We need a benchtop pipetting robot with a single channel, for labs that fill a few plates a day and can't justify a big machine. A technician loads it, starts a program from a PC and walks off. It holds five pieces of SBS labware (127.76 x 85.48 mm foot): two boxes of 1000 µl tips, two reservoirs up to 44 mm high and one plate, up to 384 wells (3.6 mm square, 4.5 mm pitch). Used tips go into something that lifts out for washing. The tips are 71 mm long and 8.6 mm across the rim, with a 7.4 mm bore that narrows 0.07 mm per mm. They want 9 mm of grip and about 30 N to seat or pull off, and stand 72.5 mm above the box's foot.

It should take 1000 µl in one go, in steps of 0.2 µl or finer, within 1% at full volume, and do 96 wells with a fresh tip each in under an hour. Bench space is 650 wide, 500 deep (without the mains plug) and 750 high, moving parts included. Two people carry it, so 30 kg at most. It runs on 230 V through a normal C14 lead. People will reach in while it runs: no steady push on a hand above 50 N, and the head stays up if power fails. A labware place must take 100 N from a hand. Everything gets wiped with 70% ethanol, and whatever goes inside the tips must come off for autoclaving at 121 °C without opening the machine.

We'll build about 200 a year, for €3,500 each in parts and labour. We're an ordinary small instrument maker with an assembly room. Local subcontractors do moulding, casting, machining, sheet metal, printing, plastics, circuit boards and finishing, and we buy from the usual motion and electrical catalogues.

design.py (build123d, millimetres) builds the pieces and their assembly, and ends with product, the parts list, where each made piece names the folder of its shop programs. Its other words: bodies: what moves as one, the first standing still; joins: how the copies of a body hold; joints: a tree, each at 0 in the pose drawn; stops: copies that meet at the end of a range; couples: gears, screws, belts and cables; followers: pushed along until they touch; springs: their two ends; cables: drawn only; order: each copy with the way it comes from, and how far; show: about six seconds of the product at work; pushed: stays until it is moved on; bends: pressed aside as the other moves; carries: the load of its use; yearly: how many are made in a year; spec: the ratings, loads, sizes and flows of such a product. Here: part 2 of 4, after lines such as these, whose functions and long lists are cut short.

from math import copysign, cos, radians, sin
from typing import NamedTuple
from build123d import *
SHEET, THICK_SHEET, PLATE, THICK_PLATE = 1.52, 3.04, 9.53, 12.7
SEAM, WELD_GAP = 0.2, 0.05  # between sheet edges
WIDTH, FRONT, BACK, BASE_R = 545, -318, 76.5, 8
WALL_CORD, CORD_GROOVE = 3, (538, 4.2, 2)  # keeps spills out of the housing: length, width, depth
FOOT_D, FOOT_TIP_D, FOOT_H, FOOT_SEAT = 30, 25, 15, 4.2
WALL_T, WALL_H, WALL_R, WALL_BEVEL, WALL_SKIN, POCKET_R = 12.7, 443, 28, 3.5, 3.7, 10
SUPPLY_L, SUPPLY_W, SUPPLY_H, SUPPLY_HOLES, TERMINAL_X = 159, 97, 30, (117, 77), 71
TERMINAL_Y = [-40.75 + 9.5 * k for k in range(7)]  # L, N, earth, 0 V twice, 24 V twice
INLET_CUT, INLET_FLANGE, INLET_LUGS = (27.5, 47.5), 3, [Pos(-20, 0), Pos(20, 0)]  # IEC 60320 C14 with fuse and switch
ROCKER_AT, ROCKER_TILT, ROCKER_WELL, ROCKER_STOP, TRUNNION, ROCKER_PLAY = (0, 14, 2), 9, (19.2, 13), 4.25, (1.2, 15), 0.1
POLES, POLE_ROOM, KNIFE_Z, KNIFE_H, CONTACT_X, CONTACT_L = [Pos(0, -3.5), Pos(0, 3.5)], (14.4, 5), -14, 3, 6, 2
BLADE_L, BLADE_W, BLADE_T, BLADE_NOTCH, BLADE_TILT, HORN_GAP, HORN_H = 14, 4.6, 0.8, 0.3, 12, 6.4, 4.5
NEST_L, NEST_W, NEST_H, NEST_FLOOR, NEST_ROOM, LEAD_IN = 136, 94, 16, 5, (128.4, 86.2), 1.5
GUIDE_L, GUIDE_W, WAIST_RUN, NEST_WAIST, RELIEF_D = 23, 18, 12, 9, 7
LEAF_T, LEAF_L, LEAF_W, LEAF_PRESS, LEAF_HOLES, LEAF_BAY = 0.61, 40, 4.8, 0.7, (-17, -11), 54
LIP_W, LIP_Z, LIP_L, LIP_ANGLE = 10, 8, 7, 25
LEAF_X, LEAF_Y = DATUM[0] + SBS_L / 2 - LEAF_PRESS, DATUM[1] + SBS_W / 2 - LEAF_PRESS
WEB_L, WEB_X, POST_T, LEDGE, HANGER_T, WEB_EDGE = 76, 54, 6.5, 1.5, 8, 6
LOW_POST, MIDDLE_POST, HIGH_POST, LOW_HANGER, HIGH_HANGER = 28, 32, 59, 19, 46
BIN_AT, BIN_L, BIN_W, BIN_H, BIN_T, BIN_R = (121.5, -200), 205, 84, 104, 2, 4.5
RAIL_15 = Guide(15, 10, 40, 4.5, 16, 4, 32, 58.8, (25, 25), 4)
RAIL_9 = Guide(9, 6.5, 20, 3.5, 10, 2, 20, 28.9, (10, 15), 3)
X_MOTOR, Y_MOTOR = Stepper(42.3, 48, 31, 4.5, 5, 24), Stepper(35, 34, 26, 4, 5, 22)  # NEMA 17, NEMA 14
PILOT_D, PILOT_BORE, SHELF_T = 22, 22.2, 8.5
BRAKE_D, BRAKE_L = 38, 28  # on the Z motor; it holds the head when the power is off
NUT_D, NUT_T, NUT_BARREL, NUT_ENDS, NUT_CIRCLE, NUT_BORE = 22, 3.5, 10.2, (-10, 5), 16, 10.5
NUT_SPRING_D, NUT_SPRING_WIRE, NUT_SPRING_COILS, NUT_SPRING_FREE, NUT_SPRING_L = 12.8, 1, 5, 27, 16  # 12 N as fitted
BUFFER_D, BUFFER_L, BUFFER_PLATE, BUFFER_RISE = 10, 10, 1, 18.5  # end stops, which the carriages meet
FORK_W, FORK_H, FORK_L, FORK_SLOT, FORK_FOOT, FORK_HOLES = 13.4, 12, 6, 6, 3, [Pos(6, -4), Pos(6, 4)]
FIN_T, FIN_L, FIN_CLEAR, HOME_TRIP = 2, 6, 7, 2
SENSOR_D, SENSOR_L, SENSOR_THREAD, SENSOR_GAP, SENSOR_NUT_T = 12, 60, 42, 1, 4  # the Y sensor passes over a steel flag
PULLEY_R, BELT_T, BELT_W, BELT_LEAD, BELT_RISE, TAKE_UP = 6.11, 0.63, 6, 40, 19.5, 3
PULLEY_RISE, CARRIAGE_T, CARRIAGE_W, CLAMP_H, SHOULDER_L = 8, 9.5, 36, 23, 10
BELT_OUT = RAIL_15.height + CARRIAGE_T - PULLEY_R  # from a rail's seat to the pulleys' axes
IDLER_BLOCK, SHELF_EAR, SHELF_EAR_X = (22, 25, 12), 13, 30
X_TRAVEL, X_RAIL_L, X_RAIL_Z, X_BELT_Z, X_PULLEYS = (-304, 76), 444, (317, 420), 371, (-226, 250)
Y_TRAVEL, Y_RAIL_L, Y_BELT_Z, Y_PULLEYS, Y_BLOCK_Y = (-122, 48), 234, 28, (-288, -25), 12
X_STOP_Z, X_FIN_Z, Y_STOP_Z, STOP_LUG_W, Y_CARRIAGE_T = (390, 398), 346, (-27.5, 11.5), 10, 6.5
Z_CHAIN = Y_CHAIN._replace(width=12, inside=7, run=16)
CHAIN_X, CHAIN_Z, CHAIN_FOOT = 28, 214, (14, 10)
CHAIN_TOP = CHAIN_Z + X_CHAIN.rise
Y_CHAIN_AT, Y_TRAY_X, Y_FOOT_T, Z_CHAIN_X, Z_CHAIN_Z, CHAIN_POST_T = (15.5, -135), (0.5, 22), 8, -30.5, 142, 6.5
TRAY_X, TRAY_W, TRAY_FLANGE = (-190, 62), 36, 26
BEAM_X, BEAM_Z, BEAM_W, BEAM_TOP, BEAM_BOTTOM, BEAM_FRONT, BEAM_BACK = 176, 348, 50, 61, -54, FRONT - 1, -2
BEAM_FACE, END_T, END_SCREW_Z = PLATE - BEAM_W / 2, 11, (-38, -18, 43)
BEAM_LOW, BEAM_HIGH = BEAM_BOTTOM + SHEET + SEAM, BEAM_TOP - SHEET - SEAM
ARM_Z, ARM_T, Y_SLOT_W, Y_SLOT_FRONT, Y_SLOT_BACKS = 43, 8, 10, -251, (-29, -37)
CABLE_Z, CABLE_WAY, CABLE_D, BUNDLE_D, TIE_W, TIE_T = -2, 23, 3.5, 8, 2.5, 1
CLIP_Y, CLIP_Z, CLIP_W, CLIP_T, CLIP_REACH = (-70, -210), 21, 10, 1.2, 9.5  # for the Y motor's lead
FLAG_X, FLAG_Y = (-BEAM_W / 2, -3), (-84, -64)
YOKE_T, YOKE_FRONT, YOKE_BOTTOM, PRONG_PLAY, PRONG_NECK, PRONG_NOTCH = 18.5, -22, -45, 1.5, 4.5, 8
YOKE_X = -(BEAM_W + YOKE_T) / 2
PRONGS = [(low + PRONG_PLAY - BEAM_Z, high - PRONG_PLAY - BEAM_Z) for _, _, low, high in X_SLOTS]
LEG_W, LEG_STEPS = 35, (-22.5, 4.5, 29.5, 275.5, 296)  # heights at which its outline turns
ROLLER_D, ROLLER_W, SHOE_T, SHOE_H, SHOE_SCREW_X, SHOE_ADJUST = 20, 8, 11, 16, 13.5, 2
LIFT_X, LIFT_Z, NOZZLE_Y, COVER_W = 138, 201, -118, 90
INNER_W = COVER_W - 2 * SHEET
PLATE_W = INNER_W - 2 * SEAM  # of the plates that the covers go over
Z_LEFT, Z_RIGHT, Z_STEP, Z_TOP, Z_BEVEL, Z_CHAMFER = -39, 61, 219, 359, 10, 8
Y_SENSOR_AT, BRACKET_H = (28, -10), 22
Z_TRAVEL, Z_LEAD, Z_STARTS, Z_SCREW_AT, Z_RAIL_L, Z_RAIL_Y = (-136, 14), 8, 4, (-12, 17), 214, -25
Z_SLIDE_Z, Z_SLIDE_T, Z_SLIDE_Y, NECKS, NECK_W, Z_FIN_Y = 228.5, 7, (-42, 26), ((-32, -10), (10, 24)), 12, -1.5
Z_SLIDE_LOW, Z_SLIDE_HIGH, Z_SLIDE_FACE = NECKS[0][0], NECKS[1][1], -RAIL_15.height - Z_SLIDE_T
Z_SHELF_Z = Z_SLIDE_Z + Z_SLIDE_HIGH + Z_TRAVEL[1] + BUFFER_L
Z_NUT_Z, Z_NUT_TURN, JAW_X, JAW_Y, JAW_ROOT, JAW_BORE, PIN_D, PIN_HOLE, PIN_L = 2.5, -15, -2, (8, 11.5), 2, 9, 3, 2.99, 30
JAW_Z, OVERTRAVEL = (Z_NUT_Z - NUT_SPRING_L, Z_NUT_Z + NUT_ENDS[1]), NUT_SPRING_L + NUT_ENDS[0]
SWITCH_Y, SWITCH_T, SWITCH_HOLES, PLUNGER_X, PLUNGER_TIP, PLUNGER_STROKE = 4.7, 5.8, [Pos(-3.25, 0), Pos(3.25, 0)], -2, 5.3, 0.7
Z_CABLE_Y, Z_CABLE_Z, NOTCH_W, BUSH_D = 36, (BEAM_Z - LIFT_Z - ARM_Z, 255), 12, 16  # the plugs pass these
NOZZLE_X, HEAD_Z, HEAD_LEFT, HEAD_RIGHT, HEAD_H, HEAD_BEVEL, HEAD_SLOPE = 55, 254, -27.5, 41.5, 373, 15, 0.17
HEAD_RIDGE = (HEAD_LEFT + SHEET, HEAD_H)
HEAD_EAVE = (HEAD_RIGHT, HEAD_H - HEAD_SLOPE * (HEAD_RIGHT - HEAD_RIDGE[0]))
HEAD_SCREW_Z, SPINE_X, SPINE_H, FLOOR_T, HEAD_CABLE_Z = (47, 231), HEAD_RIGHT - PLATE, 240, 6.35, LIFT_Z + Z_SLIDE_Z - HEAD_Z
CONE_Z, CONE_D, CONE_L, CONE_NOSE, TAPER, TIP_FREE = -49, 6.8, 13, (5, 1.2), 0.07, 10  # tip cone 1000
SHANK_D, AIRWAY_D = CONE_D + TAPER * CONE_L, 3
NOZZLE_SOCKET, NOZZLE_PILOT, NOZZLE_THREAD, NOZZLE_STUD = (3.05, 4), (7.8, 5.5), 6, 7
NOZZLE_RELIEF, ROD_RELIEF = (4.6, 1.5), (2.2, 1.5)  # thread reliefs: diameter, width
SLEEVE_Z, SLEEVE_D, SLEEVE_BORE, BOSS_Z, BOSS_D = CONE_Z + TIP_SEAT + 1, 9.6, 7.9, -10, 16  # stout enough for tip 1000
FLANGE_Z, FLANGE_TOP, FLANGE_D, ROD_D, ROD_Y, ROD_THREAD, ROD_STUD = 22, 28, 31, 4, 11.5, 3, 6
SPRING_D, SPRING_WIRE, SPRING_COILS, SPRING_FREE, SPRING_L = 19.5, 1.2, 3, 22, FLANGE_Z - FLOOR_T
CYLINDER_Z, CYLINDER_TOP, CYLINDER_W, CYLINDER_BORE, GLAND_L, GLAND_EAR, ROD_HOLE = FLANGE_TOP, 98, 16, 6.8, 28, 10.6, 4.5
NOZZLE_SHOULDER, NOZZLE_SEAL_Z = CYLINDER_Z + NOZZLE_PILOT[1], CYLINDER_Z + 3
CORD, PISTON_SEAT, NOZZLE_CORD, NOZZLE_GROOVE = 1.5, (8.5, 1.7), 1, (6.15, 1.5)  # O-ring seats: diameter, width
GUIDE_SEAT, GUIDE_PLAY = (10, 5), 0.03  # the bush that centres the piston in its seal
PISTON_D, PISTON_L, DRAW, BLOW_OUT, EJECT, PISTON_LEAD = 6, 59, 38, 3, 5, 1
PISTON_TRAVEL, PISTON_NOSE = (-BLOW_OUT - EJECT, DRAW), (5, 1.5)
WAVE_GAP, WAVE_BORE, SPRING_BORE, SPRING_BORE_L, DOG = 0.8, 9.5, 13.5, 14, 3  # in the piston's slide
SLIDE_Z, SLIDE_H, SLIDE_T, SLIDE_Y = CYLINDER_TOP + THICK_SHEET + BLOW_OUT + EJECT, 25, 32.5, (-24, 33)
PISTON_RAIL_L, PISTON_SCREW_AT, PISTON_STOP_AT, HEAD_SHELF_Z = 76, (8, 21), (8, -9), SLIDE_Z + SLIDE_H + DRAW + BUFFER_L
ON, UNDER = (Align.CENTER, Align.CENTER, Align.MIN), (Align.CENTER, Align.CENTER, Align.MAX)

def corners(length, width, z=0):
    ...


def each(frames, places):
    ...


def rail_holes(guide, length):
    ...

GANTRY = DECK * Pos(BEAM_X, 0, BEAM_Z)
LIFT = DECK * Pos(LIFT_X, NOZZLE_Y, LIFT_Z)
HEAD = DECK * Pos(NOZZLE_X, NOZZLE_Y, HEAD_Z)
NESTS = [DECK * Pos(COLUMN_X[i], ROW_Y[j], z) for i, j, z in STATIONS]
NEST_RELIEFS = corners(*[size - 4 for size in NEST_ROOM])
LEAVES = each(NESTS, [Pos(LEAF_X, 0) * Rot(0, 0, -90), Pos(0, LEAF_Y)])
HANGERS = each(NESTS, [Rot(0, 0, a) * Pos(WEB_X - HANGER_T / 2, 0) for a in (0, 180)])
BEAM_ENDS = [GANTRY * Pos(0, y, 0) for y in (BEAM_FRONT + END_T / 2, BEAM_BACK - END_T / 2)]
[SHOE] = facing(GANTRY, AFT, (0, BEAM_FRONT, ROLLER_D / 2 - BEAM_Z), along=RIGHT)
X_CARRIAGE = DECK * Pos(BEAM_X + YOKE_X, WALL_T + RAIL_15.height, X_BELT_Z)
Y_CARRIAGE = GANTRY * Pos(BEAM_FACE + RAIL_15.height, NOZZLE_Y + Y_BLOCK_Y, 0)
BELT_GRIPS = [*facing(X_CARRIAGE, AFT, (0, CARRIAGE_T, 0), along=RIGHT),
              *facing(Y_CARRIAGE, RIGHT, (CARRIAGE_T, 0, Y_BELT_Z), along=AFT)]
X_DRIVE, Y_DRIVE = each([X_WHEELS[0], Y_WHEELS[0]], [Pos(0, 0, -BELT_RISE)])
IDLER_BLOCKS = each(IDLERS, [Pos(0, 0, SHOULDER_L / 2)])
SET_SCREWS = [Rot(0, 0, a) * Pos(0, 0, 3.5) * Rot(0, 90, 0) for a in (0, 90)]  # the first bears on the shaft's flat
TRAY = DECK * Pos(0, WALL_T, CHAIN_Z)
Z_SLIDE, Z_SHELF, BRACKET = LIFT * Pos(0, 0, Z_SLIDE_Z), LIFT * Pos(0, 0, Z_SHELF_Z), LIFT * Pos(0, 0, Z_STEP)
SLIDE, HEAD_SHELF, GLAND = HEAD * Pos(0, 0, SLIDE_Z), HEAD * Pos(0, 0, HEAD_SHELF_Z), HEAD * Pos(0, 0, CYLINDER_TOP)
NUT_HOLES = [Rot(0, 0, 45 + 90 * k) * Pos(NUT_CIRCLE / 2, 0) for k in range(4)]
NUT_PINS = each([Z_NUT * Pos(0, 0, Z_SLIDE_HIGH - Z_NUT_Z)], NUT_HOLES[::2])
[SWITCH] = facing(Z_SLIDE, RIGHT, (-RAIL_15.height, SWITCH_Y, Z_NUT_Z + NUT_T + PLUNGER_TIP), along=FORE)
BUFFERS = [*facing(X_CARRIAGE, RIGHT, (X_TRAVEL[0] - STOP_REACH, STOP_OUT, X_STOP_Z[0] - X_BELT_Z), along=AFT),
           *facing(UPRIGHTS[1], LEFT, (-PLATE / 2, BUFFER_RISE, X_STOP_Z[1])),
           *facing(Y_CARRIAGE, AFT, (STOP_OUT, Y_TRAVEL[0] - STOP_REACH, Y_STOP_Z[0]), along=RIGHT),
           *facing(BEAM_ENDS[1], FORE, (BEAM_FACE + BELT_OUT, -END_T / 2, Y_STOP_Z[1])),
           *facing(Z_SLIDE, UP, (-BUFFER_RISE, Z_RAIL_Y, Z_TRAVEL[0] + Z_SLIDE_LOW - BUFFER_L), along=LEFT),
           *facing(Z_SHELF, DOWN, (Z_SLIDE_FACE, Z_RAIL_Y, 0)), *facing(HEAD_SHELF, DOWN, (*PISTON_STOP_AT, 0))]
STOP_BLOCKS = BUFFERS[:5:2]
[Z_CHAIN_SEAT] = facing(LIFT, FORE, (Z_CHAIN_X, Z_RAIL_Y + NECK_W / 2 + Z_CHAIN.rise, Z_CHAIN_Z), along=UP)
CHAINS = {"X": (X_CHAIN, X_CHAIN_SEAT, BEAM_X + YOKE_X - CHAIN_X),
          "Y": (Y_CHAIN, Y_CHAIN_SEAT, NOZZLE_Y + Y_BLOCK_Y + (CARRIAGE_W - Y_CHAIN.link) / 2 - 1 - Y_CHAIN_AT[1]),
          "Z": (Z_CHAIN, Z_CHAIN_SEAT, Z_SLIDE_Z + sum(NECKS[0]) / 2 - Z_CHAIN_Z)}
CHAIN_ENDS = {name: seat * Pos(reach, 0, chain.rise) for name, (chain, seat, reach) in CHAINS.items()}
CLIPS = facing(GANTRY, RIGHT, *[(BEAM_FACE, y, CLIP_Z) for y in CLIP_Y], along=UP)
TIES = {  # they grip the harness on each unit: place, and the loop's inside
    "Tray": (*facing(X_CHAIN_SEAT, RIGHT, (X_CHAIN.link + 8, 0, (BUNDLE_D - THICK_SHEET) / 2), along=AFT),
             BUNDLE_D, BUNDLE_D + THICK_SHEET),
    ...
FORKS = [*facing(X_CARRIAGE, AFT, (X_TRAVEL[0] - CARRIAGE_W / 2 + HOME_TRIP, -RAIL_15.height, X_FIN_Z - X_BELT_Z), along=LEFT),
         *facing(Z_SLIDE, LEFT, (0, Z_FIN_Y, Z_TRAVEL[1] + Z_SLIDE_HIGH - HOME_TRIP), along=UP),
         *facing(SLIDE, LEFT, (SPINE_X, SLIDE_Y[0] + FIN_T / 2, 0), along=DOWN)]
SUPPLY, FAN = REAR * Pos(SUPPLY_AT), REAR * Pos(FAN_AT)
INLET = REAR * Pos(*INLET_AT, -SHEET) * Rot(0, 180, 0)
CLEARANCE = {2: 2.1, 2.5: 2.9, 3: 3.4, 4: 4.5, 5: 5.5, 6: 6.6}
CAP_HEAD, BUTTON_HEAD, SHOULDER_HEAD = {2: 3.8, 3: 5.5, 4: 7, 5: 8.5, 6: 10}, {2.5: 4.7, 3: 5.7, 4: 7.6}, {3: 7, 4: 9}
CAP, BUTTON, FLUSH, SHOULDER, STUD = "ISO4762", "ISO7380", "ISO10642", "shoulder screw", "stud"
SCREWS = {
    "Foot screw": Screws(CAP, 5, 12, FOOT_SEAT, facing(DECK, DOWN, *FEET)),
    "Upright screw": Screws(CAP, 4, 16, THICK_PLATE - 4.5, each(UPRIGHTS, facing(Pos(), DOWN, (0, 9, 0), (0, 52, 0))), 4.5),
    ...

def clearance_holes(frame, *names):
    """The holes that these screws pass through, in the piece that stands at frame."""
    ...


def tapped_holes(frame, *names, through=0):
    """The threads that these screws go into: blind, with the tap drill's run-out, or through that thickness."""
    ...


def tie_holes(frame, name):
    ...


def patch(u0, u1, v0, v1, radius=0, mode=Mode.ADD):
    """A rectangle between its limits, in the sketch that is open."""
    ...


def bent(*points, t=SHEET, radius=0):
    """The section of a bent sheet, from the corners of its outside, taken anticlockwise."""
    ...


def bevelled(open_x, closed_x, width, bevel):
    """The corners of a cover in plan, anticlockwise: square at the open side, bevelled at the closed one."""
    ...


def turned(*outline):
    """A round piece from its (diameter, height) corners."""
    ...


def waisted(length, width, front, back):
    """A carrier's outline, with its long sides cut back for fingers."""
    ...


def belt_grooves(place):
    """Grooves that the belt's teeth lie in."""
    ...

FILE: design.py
def hanger(height, place):
    with BuildPart() as web:
        Box(HANGER_T, WEB_L, height, align=UNDER)
        tapped_holes(place, "Nest screw")
        tapped_holes(place, "Web screw", through=HANGER_T)
    return web.part


def make_low_hanger():
    return hanger(LOW_HANGER, HANGERS[0])


def make_high_hanger():
    return hanger(HIGH_HANGER, HANGERS[-1])


def make_nest():  # SBS nest
    with BuildPart() as nest:
        with BuildSketch():
            add(waisted(NEST_L, NEST_W, NEST_WAIST, NEST_W / 2 - LEAF_Y))
            patch(LEAF_X, NEST_L, -LEAF_BAY / 2, LEAF_BAY / 2, 6.5, Mode.SUBTRACT)
        extrude(amount=NEST_H)
        with BuildSketch(Plane.XY.offset(NEST_H)):
            RectangleRounded(*[size + 2 * LEAD_IN for size in NEST_ROOM], 2 + LEAD_IN)
        extrude(amount=-LEAD_IN, taper=45, mode=Mode.SUBTRACT)
        with BuildSketch(Plane.XY.offset(NEST_FLOOR)):
            Rectangle(*NEST_ROOM)
            Rectangle(NEST_L - 2 * GUIDE_L, NEST_W)
            Rectangle(NEST_L, NEST_W - 2 * GUIDE_W)
            with Locations(*NEST_RELIEFS):
                Circle(RELIEF_D / 2)
        extrude(amount=NEST_H, mode=Mode.SUBTRACT)
        clearance_holes(NESTS[0], "Nest screw")
        tapped_holes(NESTS[0], "Leaf screw")
    return nest.part


def make_nest_leaf():  # drawn free; the ware's flange slides down its lip and bends it outward
    lip = (LIP_L * sin(radians(LIP_ANGLE)), LIP_Z + LIP_L * cos(radians(LIP_ANGLE)))
    with BuildPart() as leaf:
        with BuildSketch(Plane.YZ):
            add(bent(lip, (0, LIP_Z), (0, 0), t=LEAF_T, radius=3.11))
        extrude(amount=LEAF_L / 2, both=True)
        with BuildSketch(Plane.XZ):
            patch(-LEAF_L, LEAF_L / 2 - LIP_W, LEAF_W, 2 * NEST_H, 1.5)
        extrude(amount=LIP_L, both=True, mode=Mode.SUBTRACT)
        clearance_holes(LEAVES[0], "Leaf screw")
    return leaf.part


def make_bin_trough():  # the ends are hot-air welded into it, with a bead inside each corner
    y = BIN_W / 2
    with BuildPart() as trough:
        with BuildSketch(Plane.YZ):
            add(bent((-y, BIN_H), (-y, 0), (y, 0), (y, BIN_H), t=BIN_T, radius=BIN_R))
        extrude(amount=BIN_L / 2, both=True)
    return trough.part


def make_bin_end():
    with BuildPart() as end:
        with BuildSketch(Plane.YZ) as outline:
            patch(BIN_T - BIN_W / 2, BIN_W / 2 - BIN_T, BIN_T, BIN_H)
            fillet(outline.vertices().group_by(Axis.Y)[0], BIN_R - BIN_T)
        extrude(amount=BIN_T / 2, both=True)
    return end.part


# X drive

def belt_motor_slots(motor):
    """The motor slides in these to tighten its belt."""
    SlotCenterToCenter(TAKE_UP, PILOT_BORE, mode=Mode.SUBTRACT)
    with Locations(*corners(motor.pitch, motor.pitch)):
        SlotCenterToCenter(TAKE_UP, CLEARANCE[3], mode=Mode.SUBTRACT)


def make_x_shelf():
    half = X_MOTOR.side / 2
    with BuildPart() as shelf:
        with BuildSketch() as plan:
            patch(-half, half, -BELT_OUT, half)
            patch(-SHELF_EAR_X - 4.5, SHELF_EAR_X + 4.5, -BELT_OUT, SHELF_EAR - BELT_OUT)
            fillet([v for v in plan.vertices() if abs(v.X) < SHELF_EAR_X], 5)
            belt_motor_slots(X_MOTOR)
        extrude(amount=SHELF_T)
        clearance_holes(X_DRIVE, "X shelf screw")
    return shelf.part


def make_idler_block():
    length, depth, height = IDLER_BLOCK
    with BuildPart() as block:
        with BuildSketch():
            patch(-length / 2, length / 2, -BELT_OUT, depth - BELT_OUT)
        extrude(amount=height)
        clearance_holes(IDLER_BLOCKS[0], "Idler block screw")
        tapped_holes(IDLER_BLOCKS[0], "Idler axle", through=height)
    return block.part


def make_stop_block():
    width, height, thickness = IDLER_BLOCK
    with BuildPart() as block:
        with BuildSketch():
            patch(-BUFFER_RISE, height - BUFFER_RISE, -width / 2, width / 2)
        extrude(amount=-thickness)
        clearance_holes(STOP_BLOCKS[0], "Stop block screw")
        tapped_holes(STOP_BLOCKS[0], "Buffer stud", through=thickness)
    return block.part


def make_x_carriage():  # its foot takes the drag chain's moving end, and its lug meets the buffer on the upright
    bottom, top, half = CHAIN_TOP - X_BELT_Z, X_RAIL_Z[1] + RAIL_15.block_w / 2 + 2 - X_BELT_Z, CARRIAGE_W / 2
    lug = (X_CARRIAGE.inverse() * BUFFERS[1]).position
    with BuildPart() as carriage:
        with BuildSketch(Plane.XZ) as outline:
            patch(-half, half, bottom, top)
            patch(half, lug.X - BUFFER_L - X_TRAVEL[1], lug.Z - STOP_LUG_W / 2, lug.Z + STOP_LUG_W / 2)
            fillet(outline.vertices().group_by(Axis.X)[1].sort_by(Axis.Y)[1:3], 7)
        extrude(amount=-CARRIAGE_T)
        with BuildSketch(Plane.XZ):
            patch(-half, half, bottom, bottom + CHAIN_FOOT[1])
        extrude(amount=CHAIN_FOOT[0] - CARRIAGE_T)
        with BuildSketch(Plane.XZ), Locations((FIN_L / 2 - half, X_FIN_Z - X_BELT_Z)):
            Rectangle(FIN_L, FIN_T)
        extrude(amount=RAIL_15.height - FIN_CLEAR)
        belt_grooves(X_CARRIAGE.inverse() * BELT_GRIPS[0])
        clearance_holes(X_CARRIAGE, "X carriage screw", "Yoke screw")
        tapped_holes(X_CARRIAGE, "Clamp screw", through=CARRIAGE_T)
        tapped_holes(X_CARRIAGE, "X chain end screw")
    return carriage.part


def make_belt_clamp():
    with BuildPart() as clamp:
        with BuildSketch(Plane.XY.offset(BELT_T)):
            RectangleRounded(CARRIAGE_W - 4, CLAMP_H, 2)
        extrude(amount=THICK_SHEET)
        clearance_holes(BELT_GRIPS[0], "Clamp screw")
    return clamp.part


def make_chain_tray():
    with BuildPart() as tray:
        with BuildSketch(Plane.YZ.offset(TRAY_X[0])):
            add(bent((TRAY_W, 0), (0, 0), (0, -TRAY_FLANGE), t=THICK_SHEET, radius=7))
        extrude(amount=TRAY_X[1] - TRAY_X[0])
        clearance_holes(TRAY, "Tray screw")
        tapped_holes(TRAY, "X chain screw", through=THICK_SHEET)
        tie_holes(TRAY, "Tray")
    return tray.part


# Gantry

def make_yoke():  # its prongs reach through the wall's slots
    with BuildPart() as yoke:
        with BuildSketch(Plane.YZ.offset(YOKE_X)) as outline:
            patch(YOKE_FRONT, BEAM_BACK, YOKE_BOTTOM, PRONGS[0][1])
            for prong in PRONGS:
                patch(BEAM_BACK, WALL_T + RAIL_15.height, *prong)
            fillet(outline.vertices().group_by(Axis.X)[1], 3.5)
        extrude(amount=YOKE_T / 2, both=True)
        with BuildSketch(Plane.YZ.offset(YOKE_X + YOKE_T / 2)):  # the notch passes the wall's skin at the right end
            patch(BEAM_BACK, BEAM_BACK + PRONG_NOTCH, X_BELT_Z - BEAM_Z, BEAM_TOP)
        extrude(amount=PRONG_NECK - YOKE_T, mode=Mode.SUBTRACT)
        clearance_holes(GANTRY, "Beam screw", "Short beam screw")
        tapped_holes(GANTRY, "Yoke screw")
    return yoke.part


def make_beam():
    with BuildPart() as beam:
        with BuildSketch(Plane.YZ.offset(BEAM_FACE)):
            patch(BEAM_FRONT, BEAM_BACK, BEAM_LOW, BEAM_HIGH)
            for z, back in zip((-ARM_Z, ARM_Z), Y_SLOT_BACKS):
                patch(Y_SLOT_FRONT, back, z - Y_SLOT_W / 2, z + Y_SLOT_W / 2, 3.5, Mode.SUBTRACT)
            with Locations((BEAM_BACK, CABLE_Z)):  # way in for the cables
                RectangleRounded(2 * CABLE_WAY, CABLE_WAY, 3.5, mode=Mode.SUBTRACT)
        extrude(amount=-PLATE)
        clearance_holes(GANTRY, "Beam screw", "Nose screw")
        tapped_holes(GANTRY, "Y rail screw", "Idler block screw", "Stop block screw", "Flag screw", "Clip screw")
        tapped_holes(GANTRY, "Short beam screw", through=PLATE)
    return beam.part


def make_beam_end():
    with BuildPart() as end:
        with BuildSketch(Plane.XZ):
            patch(BEAM_FACE, BEAM_W / 2 - SHEET, BEAM_LOW + THICK_SHEET, BEAM_HIGH, 2)
        extrude(amount=END_T / 2, both=True)
        clearance_holes(BEAM_ENDS[0], "Leg screw", "Y shelf screw")
        tapped_holes(BEAM_ENDS[1], "Beam screw", "Beam cover screw", "Y tray screw")
        tapped_holes(BEAM_ENDS[1], "Buffer stud", through=END_T)
    return end.part


def make_y_tray():
    with BuildPart() as tray:
        with BuildSketch(Plane.XY.offset(BEAM_LOW)):
            patch(*Y_TRAY_X, BEAM_FRONT + SEAM, BEAM_BACK, 2)
        extrude(amount=THICK_SHEET)
        clearance_holes(GANTRY, "Y tray screw")
        tapped_holes(GANTRY, "Y chain screw", through=THICK_SHEET)
    return tray.part


def make_home_flag():
    with BuildPart() as flag:
        with BuildSketch(Plane.XY.offset(BEAM_HIGH)):
            patch(*FLAG_X, *FLAG_Y, 1)
        extrude(amount=THICK_SHEET)
        clearance_holes(GANTRY, "Flag screw")
    return flag.part


def make_beam_cover():
    x = BEAM_W / 2
    with BuildPart() as cover:
        with BuildSketch(Plane.XZ.offset(-BEAM_BACK)):
            add(bent((-x, BEAM_BOTTOM), (x, BEAM_BOTTOM), (x, BEAM_TOP), (-x, BEAM_TOP)))
        extrude(amount=BEAM_BACK - BEAM_FRONT - SEAM)
        with BuildSketch(Plane.XY.offset(BEAM_TOP)):  # round the home flag
            patch(-BEAM_W, FLAG_X[1] + 0.5, FLAG_Y[0] - 0.5, FLAG_Y[1] + 0.5, 1.5)
        extrude(amount=-SHEET, mode=Mode.SUBTRACT)
        clearance_holes(GANTRY, "Beam cover screw")
    return cover.part


def make_leg():
    widths = (BEAM_W, BEAM_W, LEG_W, LEG_W, BEAM_W)
    half = [(w / 2, z - BEAM_Z) for w, z in zip(widths, LEG_STEPS)] + [(BEAM_W / 2, BEAM_TOP)]
    with BuildPart() as leg:
        with BuildSketch(Plane.XZ.offset(-BEAM_FRONT)) as outline:
            Polygon(*half, *[(-x, z) for x, z in half[::-1]], align=None)
            fillet(outline.vertices().sort_by(Axis.Y)[2:-2], 10)
            fillet(outline.vertices().group_by(Axis.Y)[-1], 2 * SHEET)
        extrude(amount=PLATE)
        tapped_holes(GANTRY, "Leg screw", "Shoe screw")
    return leg.part


def make_shoe():  # its roller carries the leg on the deck and leaves the guiding to the X rails; set in its slots
    with BuildPart() as shoe:
        with BuildSketch():
            RectangleRounded(LEG_W, SHOE_H, 2)
            with GridLocations(2 * SHOE_SCREW_X, 0, 2, 1):
                SlotCenterToCenter(SHOE_ADJUST, CLEARANCE[3], rotation=90, mode=Mode.SUBTRACT)
        extrude(amount=SHOE_T)
        tapped_holes(SHOE, "Roller axle", through=SHOE_T)
    return shoe.part


def make_y_shelf():
    with BuildPart() as shelf:
        with BuildSketch():
            patch(-18, Y_PULLEYS[0] - BEAM_FRONT - END_T, -18, 18)
            belt_motor_slots(Y_MOTOR)
        extrude(amount=SHELF_T)
        tapped_holes(Y_DRIVE, "Y shelf screw")
    return shelf.part


def make_y_carriage():  # its arms reach through the beam's slots, and the drag chain runs beside it
    reach, top = LIFT_X + PLATE - Y_CARRIAGE.position.X, ARM_Z + ARM_T / 2
    foot, lug = [(Y_CARRIAGE.inverse() * place).position for place in (CHAIN_ENDS["Y"], BUFFERS[3])]
    with BuildPart() as carriage:
        with BuildSketch(Plane.XZ):
            patch(reach, Y_CARRIAGE_T, -top, top)
            patch(reach, 0, ARM_T - top, top - ARM_T, mode=Mode.SUBTRACT)
            patch(0, CARRIAGE_T, Y_BELT_Z - CLAMP_H / 2 + 2, top)
            patch(0, foot.X + 3, foot.Z, foot.Z + Y_FOOT_T)
        extrude(amount=CARRIAGE_W / 2, both=True)
        with BuildSketch(Plane.YZ) as outline:
            patch(0, CARRIAGE_W / 2, -top, top)
            patch(0, lug.Y - BUFFER_L - Y_TRAVEL[1], lug.Z - STOP_LUG_W / 2, lug.Z + STOP_LUG_W / 2)
            fillet(outline.vertices().group_by(Axis.X)[1].sort_by(Axis.Y)[1:3], 8.5)
        extrude(amount=Y_CARRIAGE_T)
        belt_grooves(Y_CARRIAGE.inverse() * BELT_GRIPS[1])
        clearance_holes(Y_CARRIAGE, "Y carriage screw")
        tapped_holes(Y_CARRIAGE, "Z plate screw", "Y chain end screw")
        tapped_holes(Y_CARRIAGE, "Clamp screw", through=CARRIAGE_T)
    return carriage.part


# Z unit

def make_z_plate():  # the harness is laid into its two notches
    with BuildPart() as plate:
        with BuildSketch(Plane.YZ):
            patch(-PLATE_W / 2, PLATE_W / 2, SHEET, Z_SHELF_Z)
            for z in Z_CABLE_Z:
                SlotCenterPoint((COVER_W / 2, z), (Z_CABLE_Y, z), NOTCH_W, mode=Mode.SUBTRACT)
        extrude(amount=PLATE)
        clearance_holes(LIFT, "Z plate screw", "Chain post screw")
        tapped_holes(LIFT, "Z rail screw", "Stop block screw", "Fork screw", "Y bracket screw", through=PLATE)
        tapped_holes(LIFT, "Z shelf screw", "Shield foot screw", "Z front screw", "Z back screw")
    return plate.part


def make_chain_post():  # holds the Z chain's fixed end
    with BuildPart() as block:
        with BuildSketch():
            patch(0, Z_CHAIN.link, Z_CHAIN_X, Z_CHAIN.width / 2)
        extrude(amount=-CHAIN_POST_T)
        tapped_holes(Z_CHAIN_SEAT, "Chain post screw")
        tapped_holes(Z_CHAIN_SEAT, "Z chain screw", through=CHAIN_POST_T)
    return block.part


def screw_motor_shelf(outline, screw_at):
    """The plan of a shelf that carries a lead-screw motor."""
    with BuildSketch() as plan:
        patch(*outline)
        with Locations(screw_at):
            Circle(PILOT_BORE / 2, mode=Mode.SUBTRACT)
    return plan.sketch


def make_z_shelf():
    with BuildPart() as shelf:
        extrude(screw_motor_shelf((Z_LEFT + SHEET, PLATE + 3, -42, 42), Z_SCREW_AT), amount=SHELF_T)
        clearance_holes(Z_SHELF, "Z shelf screw", "Z motor screw")
        tapped_holes(Z_SHELF, "Shield screw")
        tapped_holes(Z_SHELF, "Buffer stud", through=SHELF_T)
    return shelf.part


def make_z_slide():  # two necks carry the head, with its cables between them
    seat, back = Plane.YZ.offset(-RAIL_15.height), Z_SLIDE_Y[1]
    with BuildPart() as slide:
        with BuildSketch(seat):
            patch(*Z_SLIDE_Y, Z_SLIDE_LOW, Z_SLIDE_HIGH)
            patch(JAW_ROOT, COVER_W / 2, *JAW_Z, 5, Mode.SUBTRACT)
        extrude(amount=-Z_SLIDE_T)
        with BuildSketch(seat):
            patch(JAW_Y[0], back, Z_SLIDE_LOW, JAW_Z[0])
            patch(JAW_Y[1], back, JAW_Z[1], Z_SLIDE_HIGH)
        extrude(amount=RAIL_15.height + JAW_X)
        with BuildSketch(seat), Locations((Z_FIN_Y, Z_SLIDE_HIGH - FIN_L / 2)):
            Rectangle(FIN_T, FIN_L)
        extrude(amount=RAIL_15.height - FIN_CLEAR)
        with BuildSketch(Plane.YZ.offset(Z_SLIDE_FACE)):
            for neck in NECKS:
                patch(Z_RAIL_Y - NECK_W / 2, Z_RAIL_Y + NECK_W / 2, *neck)
        extrude(amount=NOZZLE_X + HEAD_RIGHT - LIFT_X - Z_SLIDE_FACE)
        with Locations(Z_SCREW_AT):
            Hole(JAW_BORE / 2)
        with Locations(*each([Z_SLIDE.inverse()], NUT_PINS)):
            Hole(PIN_HOLE / 2, PIN_L)
        clearance_holes(Z_SLIDE, "Z slide screw")
        tapped_holes(Z_SLIDE, "Spine screw", "Z chain end screw")
        tapped_holes(Z_SLIDE, "Switch screw", through=Z_SLIDE_T)
    return slide.part


def make_nut_spring():
    return tube(NUT_SPRING_D, NUT_SPRING_D - 2 * NUT_SPRING_WIRE, NUT_SPRING_L)


def make_z_cover():
    with BuildPart() as cover:
        with BuildSketch():
            add(bent(*bevelled(Z_LEFT, Z_RIGHT, COVER_W, Z_BEVEL)))
        extrude(amount=Z_TOP)
        with BuildSketch(Plane.XZ):
            patch(PLATE, Z_RIGHT, 0, Z_STEP)
            Polygon((Z_LEFT, Z_TOP - Z_CHAMFER), (Z_LEFT + Z_CHAMFER, Z_TOP), (Z_LEFT, Z_TOP), align=None)
        extrude(amount=COVER_W, both=True, mode=Mode.SUBTRACT)
        clearance_holes(LIFT, "Z front screw", "Z back screw")
    return cover.part


def trim_to_z_cover(gap=SEAM):
    with BuildSketch() as room:
        Polygon(*bevelled(Z_LEFT, Z_RIGHT - SHEET - gap, INNER_W - 2 * gap, Z_BEVEL - 0.5), align=None)
    extrude(room.sketch, amount=Z_TOP, mode=Mode.INTERSECT)


def make_z_lid():  # TIG-welded into the cover and ground flush
    with BuildPart() as lid:
        with BuildSketch(Plane.XZ):
            add(bent((Z_RIGHT, Z_TOP), (Z_LEFT + Z_CHAMFER, Z_TOP), (Z_LEFT, Z_TOP - Z_CHAMFER)))
        extrude(amount=COVER_W / 2, both=True)
        trim_to_z_cover(WELD_GAP)
    return lid.part


def make_z_shield():
    with BuildPart() as shield:
        with BuildSketch(Plane.XZ):
            add(bent((Z_LEFT, Z_TOP - Z_CHAMFER - SHEET), (Z_LEFT, 0), (PLATE, 0)))
        extrude(amount=COVER_W / 2, both=True)
        trim_to_z_cover()
        with BuildSketch(Plane.YZ.offset(Z_LEFT)):  # for the slide's necks
            with Locations((Z_RAIL_Y, Z_SLIDE_Z + (sum(Z_TRAVEL) + Z_SLIDE_LOW + Z_SLIDE_HIGH) / 2)):
                RectangleRounded(NECK_W + 3, Z_TRAVEL[1] - Z_TRAVEL[0] + Z_SLIDE_HIGH - Z_SLIDE_LOW + 4, 2)
        extrude(amount=SHEET, mode=Mode.SUBTRACT)
        clearance_holes(LIFT, "Shield screw", "Shield foot screw")
    return shield.part


def make_y_bracket():  # closes the Z cover's overhang and carries the Y sensor
    with BuildPart() as bracket:
        with BuildSketch(Plane.XZ):
            add(bent((PLATE, BRACKET_H), (PLATE, 0), (Z_RIGHT, 0)))
        extrude(amount=COVER_W / 2, both=True)
        trim_to_z_cover()
        with Locations(Y_SENSOR_AT):
            Hole(12.5 / 2)
        clearance_holes(BRACKET, "Y bracket screw")
    return bracket.part


# Head

def make_spine():
    with BuildPart() as spine:
        with BuildSketch(Plane.YZ.offset(SPINE_X)):
            patch(-PLATE_W / 2, PLATE_W / 2, FLOOR_T, SPINE_H)
            with Locations((Z_RAIL_Y, HEAD_CABLE_Z)):
                Circle(BUSH_D / 2, mode=Mode.SUBTRACT)
        extrude(amount=PLATE)
        clearance_holes(HEAD, "Spine screw", "Cylinder screw", "Head shelf screw")
        tapped_holes(HEAD, "Piston rail screw", "Fork screw", through=PLATE)
        tapped_holes(HEAD, "Floor screw", "Head cover screw")
        tie_holes(HEAD, "Spine")
    return spine.part


def make_head_floor():
    with BuildPart() as floor:
        with BuildSketch():
            Polygon(*bevelled(HEAD_RIGHT, HEAD_LEFT + SHEET + SEAM, PLATE_W, HEAD_BEVEL - 0.5), align=None)
            Circle((BOSS_D + 0.9) / 2, mode=Mode.SUBTRACT)
        extrude(amount=FLOOR_T)
        clearance_holes(HEAD, "Floor screw")
        tapped_holes(HEAD, "Head cover screw")
    return floor.part


def make_head_shelf():
    with BuildPart() as shelf:
        extrude(screw_motor_shelf((-12, SPINE_X, -15, 41), PISTON_SCREW_AT), amount=SHELF_T)
        clearance_holes(HEAD_SHELF, "Piston motor screw")
        tapped_holes(HEAD_SHELF, "Head shelf screw")
        tapped_holes(HEAD_SHELF, "Buffer stud", through=SHELF_T)
    return shelf.part


def make_cylinder():
    with BuildPart() as block:
        with BuildSketch(Plane.XY.offset(CYLINDER_Z)):
            patch(-GLAND_L / 2, SPINE_X, -CYLINDER_W / 2, CYLINDER_W / 2)
        extrude(amount=CYLINDER_TOP - CYLINDER_Z)
        with Locations((0, 0, CYLINDER_TOP)):
            CounterBoreHole(PISTON_SEAT[0] / 2, GUIDE_SEAT[0] / 2, GUIDE_SEAT[1], GUIDE_SEAT[1] + PISTON_SEAT[1])
            Hole(CYLINDER_BORE / 2, CYLINDER_TOP - NOZZLE_SHOULDER - NOZZLE_STUD - 0.5)
        with Locations(Pos(0, 0, CYLINDER_Z) * Rot(180, 0, 0)):
            CounterSinkHole(NOZZLE_PILOT[0] / 2, NOZZLE_PILOT[0] / 2 + 0.4, NOZZLE_PILOT[1], 90)
            Hole(NOZZLE_THREAD / 2)
        tapped_holes(HEAD, "Cylinder screw", "Gland screw")
    return block.part


def make_guide_bush():  # it also closes the O-ring's seat
    return tube(GUIDE_SEAT[0] - GUIDE_PLAY, PISTON_D + GUIDE_PLAY, GUIDE_SEAT[1])


def make_gland():  # keeps the bush in its seat; its ears guide the push rods and keep the ejector from turning
    with BuildPart() as gland:
        with BuildSketch():
            RectangleRounded(GLAND_L + 2, CYLINDER_W, 2)
            SlotCenterToCenter(2 * ROD_Y, GLAND_EAR, rotation=90)
            Circle(CYLINDER_BORE / 2, mode=Mode.SUBTRACT)
            with GridLocations(0, 2 * ROD_Y, 1, 2):
                Circle(ROD_HOLE / 2, mode=Mode.SUBTRACT)
        extrude(amount=THICK_SHEET)
        clearance_holes(GLAND, "Gland screw")
    return gland.part


def make_piston():  # sweeps 28.3 microlitres a millimetre
    with BuildPart() as piston:
        add(turned((0, 0), (0, -PISTON_L), (PISTON_NOSE[0], -PISTON_L), (PISTON_D, PISTON_NOSE[1] - PISTON_L), (PISTON_D, 0)))
        tapped_holes(SLIDE, "Piston screw")
    return piston.part


def make_piston_slide():  # a wave washer draws the piston against its underside, where it can shift to follow the bush
    seat, fin = SPINE_X - RAIL_9.height, SLIDE_Y[0] + FIN_T
    with BuildPart() as slide:
        with BuildSketch():
            patch(seat - SLIDE_T, seat, *SLIDE_Y)
            patch(seat, SPINE_X - FIN_CLEAR, SLIDE_Y[0], fin)
            patch(SPINE_X - FORK_H - 4, SPINE_X, fin, fin + 7, 3.3, Mode.SUBTRACT)
        extrude(amount=SLIDE_H)
        with Locations(Pos(PISTON_SCREW_AT) * Rot(180, 0, 0)):
            CounterBoreHole(NUT_BORE / 2, SPRING_BORE / 2, SPRING_BORE_L)
        with Locations((0, 0, SLIDE_H)):
            CounterBoreHole(CLEARANCE[4] / 2, WAVE_BORE / 2, SLIDE_H - SHOULDER_L + WAVE_GAP)
        clearance_holes(SLIDE, "Piston slide screw")
        tapped_holes(SLIDE, "Piston nut screw")
    return slide.part


def make_nozzle():  # its nose finds a tip that stands 1.2 aside
    top, (nose_d, nose_l), (neck, width) = NOZZLE_SHOULDER + NOZZLE_STUD, CONE_NOSE, NOZZLE_RELIEF
    with BuildPart() as nozzle:
        add(turned((AIRWAY_D, CONE_Z), (nose_d, CONE_Z), (CONE_D + TAPER * nose_l, CONE_Z + nose_l), (SHANK_D, CONE_Z + CONE_L),
                   (SHANK_D, NOZZLE_SHOULDER), (neck, NOZZLE_SHOULDER), (neck, NOZZLE_SHOULDER + width),
                   (NOZZLE_THREAD, NOZZLE_SHOULDER + width), (NOZZLE_THREAD, top - 0.7), (neck, top), (AIRWAY_D, top)))
        add(Pos(0, 0, NOZZLE_SEAL_Z - NOZZLE_GROOVE[1] / 2) * tube(SLEEVE_D, *NOZZLE_GROOVE), mode=Mode.SUBTRACT)
        with BuildSketch(Plane.XY.offset(CONE_Z)):
            RegularPolygon(NOZZLE_SOCKET[0] / 2, 6, major_radius=False)
        extrude(amount=NOZZLE_SOCKET[1], mode=Mode.SUBTRACT)
    return nozzle.part


def make_ejector():
    with BuildPart() as ejector:
        add(turned((SLEEVE_BORE, SLEEVE_Z), (SLEEVE_D, SLEEVE_Z), (SLEEVE_D, BOSS_Z), (BOSS_D, BOSS_Z), (BOSS_D, FLANGE_Z),
                   (FLANGE_D, FLANGE_Z), (FLANGE_D, FLANGE_TOP), (SLEEVE_BORE + 1, FLANGE_TOP), (SLEEVE_BORE, FLANGE_TOP - 0.5)))
        with Locations((0, -ROD_Y, FLANGE_TOP), (0, ROD_Y, FLANGE_TOP)):
            Hole(ROD_THREAD / 2)
    return ejector.part


ROD_L = SLIDE_Z - BLOW_OUT - FLANGE_TOP  # the slide meets the rods at the end of the blow-out


def make_push_rod():
    neck, width = ROD_RELIEF
    return turned((0, -ROD_STUD), (neck, -ROD_STUD), (ROD_THREAD, 0.4 - ROD_STUD), (ROD_THREAD, -width), (neck, -width),
                  (neck, 0), (ROD_D, 0), (ROD_D, ROD_L), (0, ROD_L))


def make_ejector_spring():
    return tube(SPRING_D, SPRING_D - 2 * SPRING_WIRE, SPRING_L)


def make_head_cover():
    with BuildPart() as cover:
        with BuildSketch():
            add(bent(*bevelled(HEAD_RIGHT, HEAD_LEFT, COVER_W, HEAD_BEVEL)))
        extrude(amount=HEAD_H)
        with BuildSketch(Plane.XZ):
            Polygon(HEAD_RIDGE, HEAD_EAVE, (HEAD_RIGHT, HEAD_H), align=None)
        extrude(amount=COVER_W, both=True, mode=Mode.SUBTRACT)
        clearance_holes(HEAD, "Head cover screw")
    return cover.part


def make_head_lid():  # its apron closes the cover's side down to the spine; TIG-welded in and ground flush
    with BuildPart() as lid:
        with BuildSketch(Plane.XZ):
            add(bent((HEAD_RIGHT, SPINE_H + SEAM), HEAD_EAVE, (HEAD_RIDGE[0] + 0.3, HEAD_H - 0.3 * HEAD_SLOPE)))
        extrude(amount=COVER_W / 2, both=True)
        with BuildSketch():
            Polygon(*bevelled(HEAD_RIGHT, HEAD_RIDGE[0], INNER_W - 2 * WELD_GAP, HEAD_BEVEL - 0.5), align=None)
        extrude(amount=HEAD_H, mode=Mode.INTERSECT)
    return lid.part


# Bought parts

def tube(outside, bore, length):
    return turned((bore, 0), (outside, 0), (outside, length), (bore, length))

def make_screw(standard, d, length):
    if standard == CAP:
        head, key = [(d, 0), (CAP_HEAD[d], 0), (CAP_HEAD[d], d), (0, d)], {2: 1.5, 3: 2.5, 4: 3, 5: 4, 6: 5}[d]
    elif standard == SHOULDER:
        rim = SHOULDER_HEAD[d]
        head, key = [(d, -d / 2), (0.75 * d, -d / 2), (0.75 * d, 0), (d + 1, 0), (d + 1, SHOULDER_L), (rim, SHOULDER_L),
                     (rim, SHOULDER_L + d), (0, SHOULDER_L + d)], (d + 1) / 2
    elif standard == BUTTON:
        rim = BUTTON_HEAD[d]
        head, key = [(d, 0), (rim, 0), (rim, 0.1 * d), (0.8 * rim, 0.38 * d), (d, 0.55 * d), (0, 0.55 * d)], round(1.3 * d) / 2
    else:
        head, key = [(d, -0.62 * d), (2.24 * d, 0), (0, 0)], round(1.3 * d) / 2
    with BuildPart() as screw:
        add(turned((0, -length), (d, -length), *head))
        with BuildSketch(Plane.XY.offset(head[-1][1])):
            RegularPolygon(key / 2, 6, major_radius=False)
        extrude(amount=-0.4 * d, mode=Mode.SUBTRACT)
    return screw.part


def screws(name):
    s = SCREWS[name]
    return placed(make_screw(s.standard, s.d, s.length), each(s.seats, [Pos(0, 0, s.grip)]))


def placed(piece, places):
    return [place * piece for place in places]


def make_nut(d=4, flats=7, height=3.2):
    with BuildPart() as nut:
        with BuildSketch():
            RegularPolygon(flats / 2, 6, major_radius=False)
            Circle(d / 2, mode=Mode.SUBTRACT)
        extrude(amount=height)
    return nut.part


def make_foot_washer():  # moulded into the foot
    return Pos(0, 0, -FOOT_SEAT) * tube(12.6, 5.3, 1)


def make_foot():
    with BuildPart() as foot:
        add(turned((5.3, 0), (5.3, -FOOT_SEAT), (11, -FOOT_SEAT), (11, -FOOT_H), (FOOT_TIP_D, -FOOT_H), (FOOT_D, 0)))
        fillet(foot.edges().group_by(Axis.Z)[0].sort_by(SortBy.LENGTH)[-1], 1.5)
        add(make_foot_washer(), mode=Mode.SUBTRACT)
    return foot.part


def make_wall_seal():
    with BuildPart() as cord:
        Cylinder(WALL_CORD / 2, CORD_GROOVE[0] - 2, rotation=(0, 90, 0))
    return cord.part


def rail_section(guide, play=0):
    w, h = guide.rail_w / 2 + play, guide.rail_h
    waist = w - 0.08 * guide.rail_w
    half = [(w, 0), (w, 0.45 * h), (waist, 0.58 * h), (waist, 0.68 * h), (w, 0.8 * h), (w, h + play)]
    return half + [(-u, v) for u, v in half[::-1]]


def make_rail(guide, length):
    with BuildPart() as rail:
        with BuildSketch(Plane.YZ):
            Polygon(*rail_section(guide), align=None)
        extrude(amount=length / 2, both=True)
        with Locations(*each([Pos(0, 0, guide.rail_h)], rail_holes(guide, length))):
            CounterBoreHole(3.5 / 2, 3, guide.sink)
    return rail.part


def make_block(guide):
    with BuildPart() as block:
        with BuildSketch(Plane.YZ):
            patch(-guide.block_w / 2, guide.block_w / 2, guide.gap, guide.height)
            Polygon(*rail_section(guide, 0.05), align=None, mode=Mode.SUBTRACT)
        extrude(amount=guide.block_l / 2, both=True)
        with Locations(*corners(*guide.holes, guide.height)):
            Hole(3 / 2, guide.thread)
    return block.part


def make_stepper(motor, brake=False):
    with BuildPart() as body:
        Box(motor.side, motor.side, motor.length, align=UNDER)
        chamfer(body.edges().filter_by(Axis.Z), 4.5)
        Cylinder(PILOT_D / 2, 2, align=ON)
        if brake:
            Cylinder(BRAKE_D / 2, motor.length + BRAKE_L, align=UNDER)
        Hole(motor.shaft_d / 2 + 0.05, 16)
        with Locations(*corners(motor.pitch, motor.pitch)):
            Hole(3 / 2, motor.thread)
    return body.part


def make_shaft(motor, flat=0):
    d, length = motor.shaft_d, motor.shaft_l
    with BuildPart() as shaft:
        add(turned((0, -15.9), (d, -15.9), (d, length - 0.5), (d - 1, length), (0, length)))
        if flat:
            with Locations((d - flat, 0, length)):
                Box(d, d, 15, align=UNDER, mode=Mode.SUBTRACT)
    return shaft.part


def make_lead_nut(slotted=False):
    low, high = NUT_ENDS
    with BuildPart() as nut:
        add(turned((8.1, low), (NUT_BARREL, low), (NUT_BARREL, 0), (NUT_D, 0), (NUT_D, NUT_T), (NUT_BARREL, NUT_T),
                   (NUT_BARREL, high), (8.1, high)))
        with Locations(*NUT_HOLES):
            Hole(3.5 / 2)
        if slotted:
            with Locations((0, 0, low)):
                Box(NUT_D, DOG + 0.1, DOG, align=ON, mode=Mode.SUBTRACT)
    return nut.part


COUNTER_NUT_L = NUT_SPRING_L - SPRING_BORE_L + SLIDE_H + NUT_ENDS[0] - 1


def make_counter_nut():  # keyed to the piston's nut and sprung away from it, so that each bears on one flank and no backlash is left
    with BuildPart() as nut:
        add(turned((8.1, -3), (NUT_SPRING_D, -3), (NUT_SPRING_D, 0), (NUT_BARREL, 0), (NUT_BARREL, COUNTER_NUT_L + DOG),
                   (8.1, COUNTER_NUT_L + DOG)))
        with Locations((0, 0, COUNTER_NUT_L)), GridLocations(0, NUT_D + DOG, 1, 2):
            Box(NUT_D, NUT_D, DOG, align=ON, mode=Mode.SUBTRACT)
    return nut.part


def make_nut_pin():  # keeps the Z nut from turning
    return turned((0, 0), (PIN_D - 0.6, 0), (PIN_D, 0.3), (PIN_D, PIN_L - 0.3), (PIN_D - 0.6, PIN_L), (0, PIN_L))


def make_buffer():
    return Pos(0, 0, BUFFER_PLATE) * tube(BUFFER_D, 0, BUFFER_L - BUFFER_PLATE)


def make_buffer_stud():  # bonded to the buffer
    s = SCREWS["Buffer stud"]
    return turned((0, -s.length), (s.d, -s.length), (s.d, 0), (BUFFER_D, 0), (BUFFER_D, BUFFER_PLATE), (0, BUFFER_PLATE))


def make_roller():  # drawn without its balls
    half = [(5.05, 4.9), (7, 4.9), (7, ROLLER_W / 2), (ROLLER_D - 2, ROLLER_W / 2), (ROLLER_D, ROLLER_W / 2 - 1)]
    return turned(*[(d, -z) for d, z in half], *half[::-1])


def make_pulley():
    with BuildPart() as pulley:
        add(turned((5, 0), (16, 0), (16, 8), (2 * PULLEY_R, 8), (2 * PULLEY_R, 15), (16, 15), (16, 16), (5, 16)))
        with Locations((0, 0, 8)), PolarLocations(PULLEY_R, 20):
            Box(1.5, 1.2, 7, align=ON, mode=Mode.SUBTRACT)
        with Locations(*SET_SCREWS):
            Cylinder(3 / 2, 8, align=ON, mode=Mode.SUBTRACT)
    return pulley.part


def make_idler():  # drawn without its teeth and balls
    half = [(5.05, 4.9), (7, 4.9), (7, 4.4), (18, 4.4), (18, 3.5), (2 * PULLEY_R, 3.5)]
    return turned(*[(d, -z) for d, z in half], *half[::-1])


def make_belt(span):  # an open, toothed belt whose ends meet under the clamp; drawn closed and smooth
    with BuildPart() as belt:
        with BuildSketch(), Locations((span / 2, 0)):
            SlotCenterToCenter(abs(span), 2 * (PULLEY_R + BELT_T))
            SlotCenterToCenter(abs(span), 2 * PULLEY_R, mode=Mode.SUBTRACT)
        extrude(amount=BELT_W / 2, both=True)
    return belt.part


def drag_chain(name):  # its links roll after the carriage; drawn as one piece that stays at its fixed end
    c, seat, reach = CHAINS[name]
    end, middle = reach - c.link / 4, c.radius + c.height / 2
    with BuildPart() as chain:
        for height, width, mode in ((c.height, c.width, Mode.ADD), (c.height - 2 * c.wall, c.inside, Mode.SUBTRACT)):
            with BuildSketch(Plane.XZ):
                SlotCenterPoint((end, middle), (-c.run, middle), 2 * c.radius + height)
                SlotCenterPoint((end, middle), (-c.run, middle), 2 * c.radius - height, mode=Mode.SUBTRACT)
                patch(c.link, WIDTH, 0, middle, mode=Mode.SUBTRACT)
                patch(end, WIDTH, middle, 2 * middle, mode=Mode.SUBTRACT)
            extrude(amount=width / 2, both=True, mode=mode)
        for x in range(c.link // 2 - c.run, int(end) - c.link // 2, c.link):  # windows between the cross bars; the fixed link is open
            with Locations((x, 0, c.wall)):
                Box(c.link if 0 < x < c.link else c.link / 2, c.inside, 2 * middle, align=ON, mode=Mode.SUBTRACT)
        clearance_holes(seat, f"{name} chain screw")
    return chain.part


def chain_end(name):  # the moving link's foot; drawn clear of the chain and without its cheeks
    c = CHAINS[name][0]
    with BuildPart() as bracket:
        Box(c.link, c.width, c.wall, align=UNDER)
        clearance_holes(CHAIN_ENDS[name], f"{name} chain end screw")
    return bracket.part


def make_cable_clip():
    with BuildPart() as clip:
        with BuildSketch(Plane.XZ):
            patch(0, CLIP_REACH + CLIP_W / 2, 0, 2 * CLIP_T)
            with Locations((0, CLIP_T + CABLE_D / 2)):
                Circle(CLIP_T + CABLE_D / 2)
                Circle(CABLE_D / 2, mode=Mode.SUBTRACT)
        extrude(amount=CLIP_W / 2, both=True)
        clearance_holes(CLIPS[0], "Clip screw")
    return clip.part


def make_cable_bush():  # six barbed fingers snap behind the plate
    barb, end, neck, bore, rim = -PLATE - 0.15, -PLATE - 1.5, BUSH_D - 0.1, BUSH_D - 2, BUSH_D + 2
    with BuildPart() as bush:
        add(turned((bore, end), (BUSH_D - 0.6, end), (BUSH_D + 0.8, barb), (neck, barb), (neck, 0), (rim, 0), (rim, 1), (bore, 1)))
        with Locations((0, 0, end)), PolarLocations(BUSH_D / 2, 6):
            Box(4, 1.5, PLATE, align=ON, mode=Mode.SUBTRACT)
    return bush.part


def cable_tie(name):
    place, width, height = TIES[name]
    with BuildPart() as tie:
        with BuildSketch():
            RectangleRounded(width + 2 * TIE_T, height + 2 * TIE_T, TIE_T)
            Rectangle(width, height, mode=Mode.SUBTRACT)
            patch(-2, 2, height / 2, height / 2 + 3.5)
        extrude(amount=TIE_W / 2, both=True)
    return place * tie.part


def make_y_sensor():
    return turned((0, 0), (SENSOR_D, 0), (SENSOR_D, SENSOR_THREAD), (SENSOR_D - 1.4, SENSOR_THREAD), (SENSOR_D - 1.4, SENSOR_L), (0, SENSOR_L))


def make_light_fork():
    with BuildPart() as fork:
        with BuildSketch(Plane.XZ):
            patch(-FORK_L / 2, FORK_L / 2, 0, FORK_H)
            patch(0, 1.5 * FORK_L, 0, FORK_FOOT)
        extrude(amount=FORK_W / 2, both=True)
        with Locations((0, 0, FIN_CLEAR - 1.4)):
            Box(FORK_L, FORK_SLOT, FORK_H, align=ON, mode=Mode.SUBTRACT)
        clearance_holes(FORKS[0], "Fork screw")
    return fork.part


def make_touch_switch():
    with BuildPart() as case:
        with BuildSketch():
            patch(-6.4, 6.4, -1.5, 5)
        extrude(amount=SWITCH_T)
        with Locations((0, -3.2, SWITCH_T / 2)), GridLocations(5.08, 0, 3, 1):
            Box(0.4, 3.4, 0.9)
        with Locations((PLUNGER_X, 5, SWITCH_T / 2)):
            Box(1.3, 5, 3, mode=Mode.SUBTRACT)
        clearance_holes(SWITCH, "Switch screw")
    return case.part


def make_touch_plunger():
    with BuildPart() as plunger, Locations((PLUNGER_X, PLUNGER_TIP - 1.25, SWITCH_T / 2)):
        Box(1.2, 2.5, 2.9)
    return plunger.part


def make_supply():  # drawn without its vents and terminal cover
    with BuildPart() as supply:
        with BuildSketch(Plane.XZ):
            patch(-SUPPLY_L / 2, SUPPLY_L / 2, 0, SUPPLY_H)
            patch(SUPPLY_L / 2 - 17, SUPPLY_L / 2, 17, SUPPLY_H, mode=Mode.SUBTRACT)
        extrude(amount=SUPPLY_W / 2, both=True)
        with Locations(*[(TERMINAL_X, y, 17) for y in TERMINAL_Y]):
            Cylinder(3.3, 2.5, align=ON)
        tapped_holes(SUPPLY, "Supply screw", through=3.5)
    return supply.part


# Live and neutral out of the switch; earth; live and neutral into the switch; fused live and neutral from the socket
INLET_TABS = [(4, 10.5), (4, 17.5), (0, -11.5), (-4, 10.5), (-4, 17.5), (-7, -15.5), (7, -15.5)]


def make_inlet():  # its pins, tabs, knife edges and fixed contacts are drawn as one with the body
    with BuildPart() as inlet:
        with BuildSketch():
            RectangleRounded(31, 51.5, 2)
            SlotCenterPoint((0, 0), INLET_LUGS[1].position, 10)
        extrude(amount=INLET_FLANGE)
        with BuildSketch():
            RectangleRounded(INLET_CUT[0] - 0.4, INLET_CUT[1] - 0.4, 2.3)
        extrude(amount=-24)
        with BuildSketch(Plane.XY.offset(3)), Locations((0, -13.5)):
            Polygon((-12.3, -8.3), (12.3, -8.3), (12.3, 3.3), (7.3, 8.3), (-7.3, 8.3), (-12.3, 3.3), align=None)
        extrude(amount=-16.5, mode=Mode.SUBTRACT)
        with Locations((-7, -15.5, -14), (7, -15.5, -14), (0, -11.5, -14)):
            Box(2, 4, 15.5, align=ON)
        with Locations(*[(x, y, -24) for x, y in INLET_TABS]):
            Box(0.8, 4.8, 8, align=UNDER)
        with Locations(ROCKER_AT):
            Box(*ROCKER_WELL, 2 * ROCKER_STOP, mode=Mode.SUBTRACT)
            Cylinder((TRUNNION[0] + ROCKER_PLAY) / 2, TRUNNION[1] + ROCKER_PLAY, rotation=(90, 0, 0), mode=Mode.SUBTRACT)
            with Locations(*POLES):
                Box(*POLE_ROOM, 2 * (KNIFE_H - KNIFE_Z), mode=Mode.SUBTRACT)
        # Each knife edge stands between the fixed contact, at -x, and an insulating rest
        with BuildSketch(*[Pos(ROCKER_AT) * pole * Pos(0, 0, KNIFE_Z) * Rot(90, 0, 0) for pole in POLES]):
            Polygon((0, 0), (-1, -KNIFE_H), (1, -KNIFE_H), align=None)
            with Locations(*[Rot(0, 0, -s * BLADE_TILT) * Pos(s * CONTACT_X, -BLADE_NOTCH) for s in (-1, 1)]):
                Rectangle(CONTACT_L, KNIFE_H, align=(Align.CENTER, Align.MAX))
        extrude(amount=POLE_ROOM[1] / 2, both=True)
        clearance_holes(INLET, "Inlet screw")
    return inlet.part
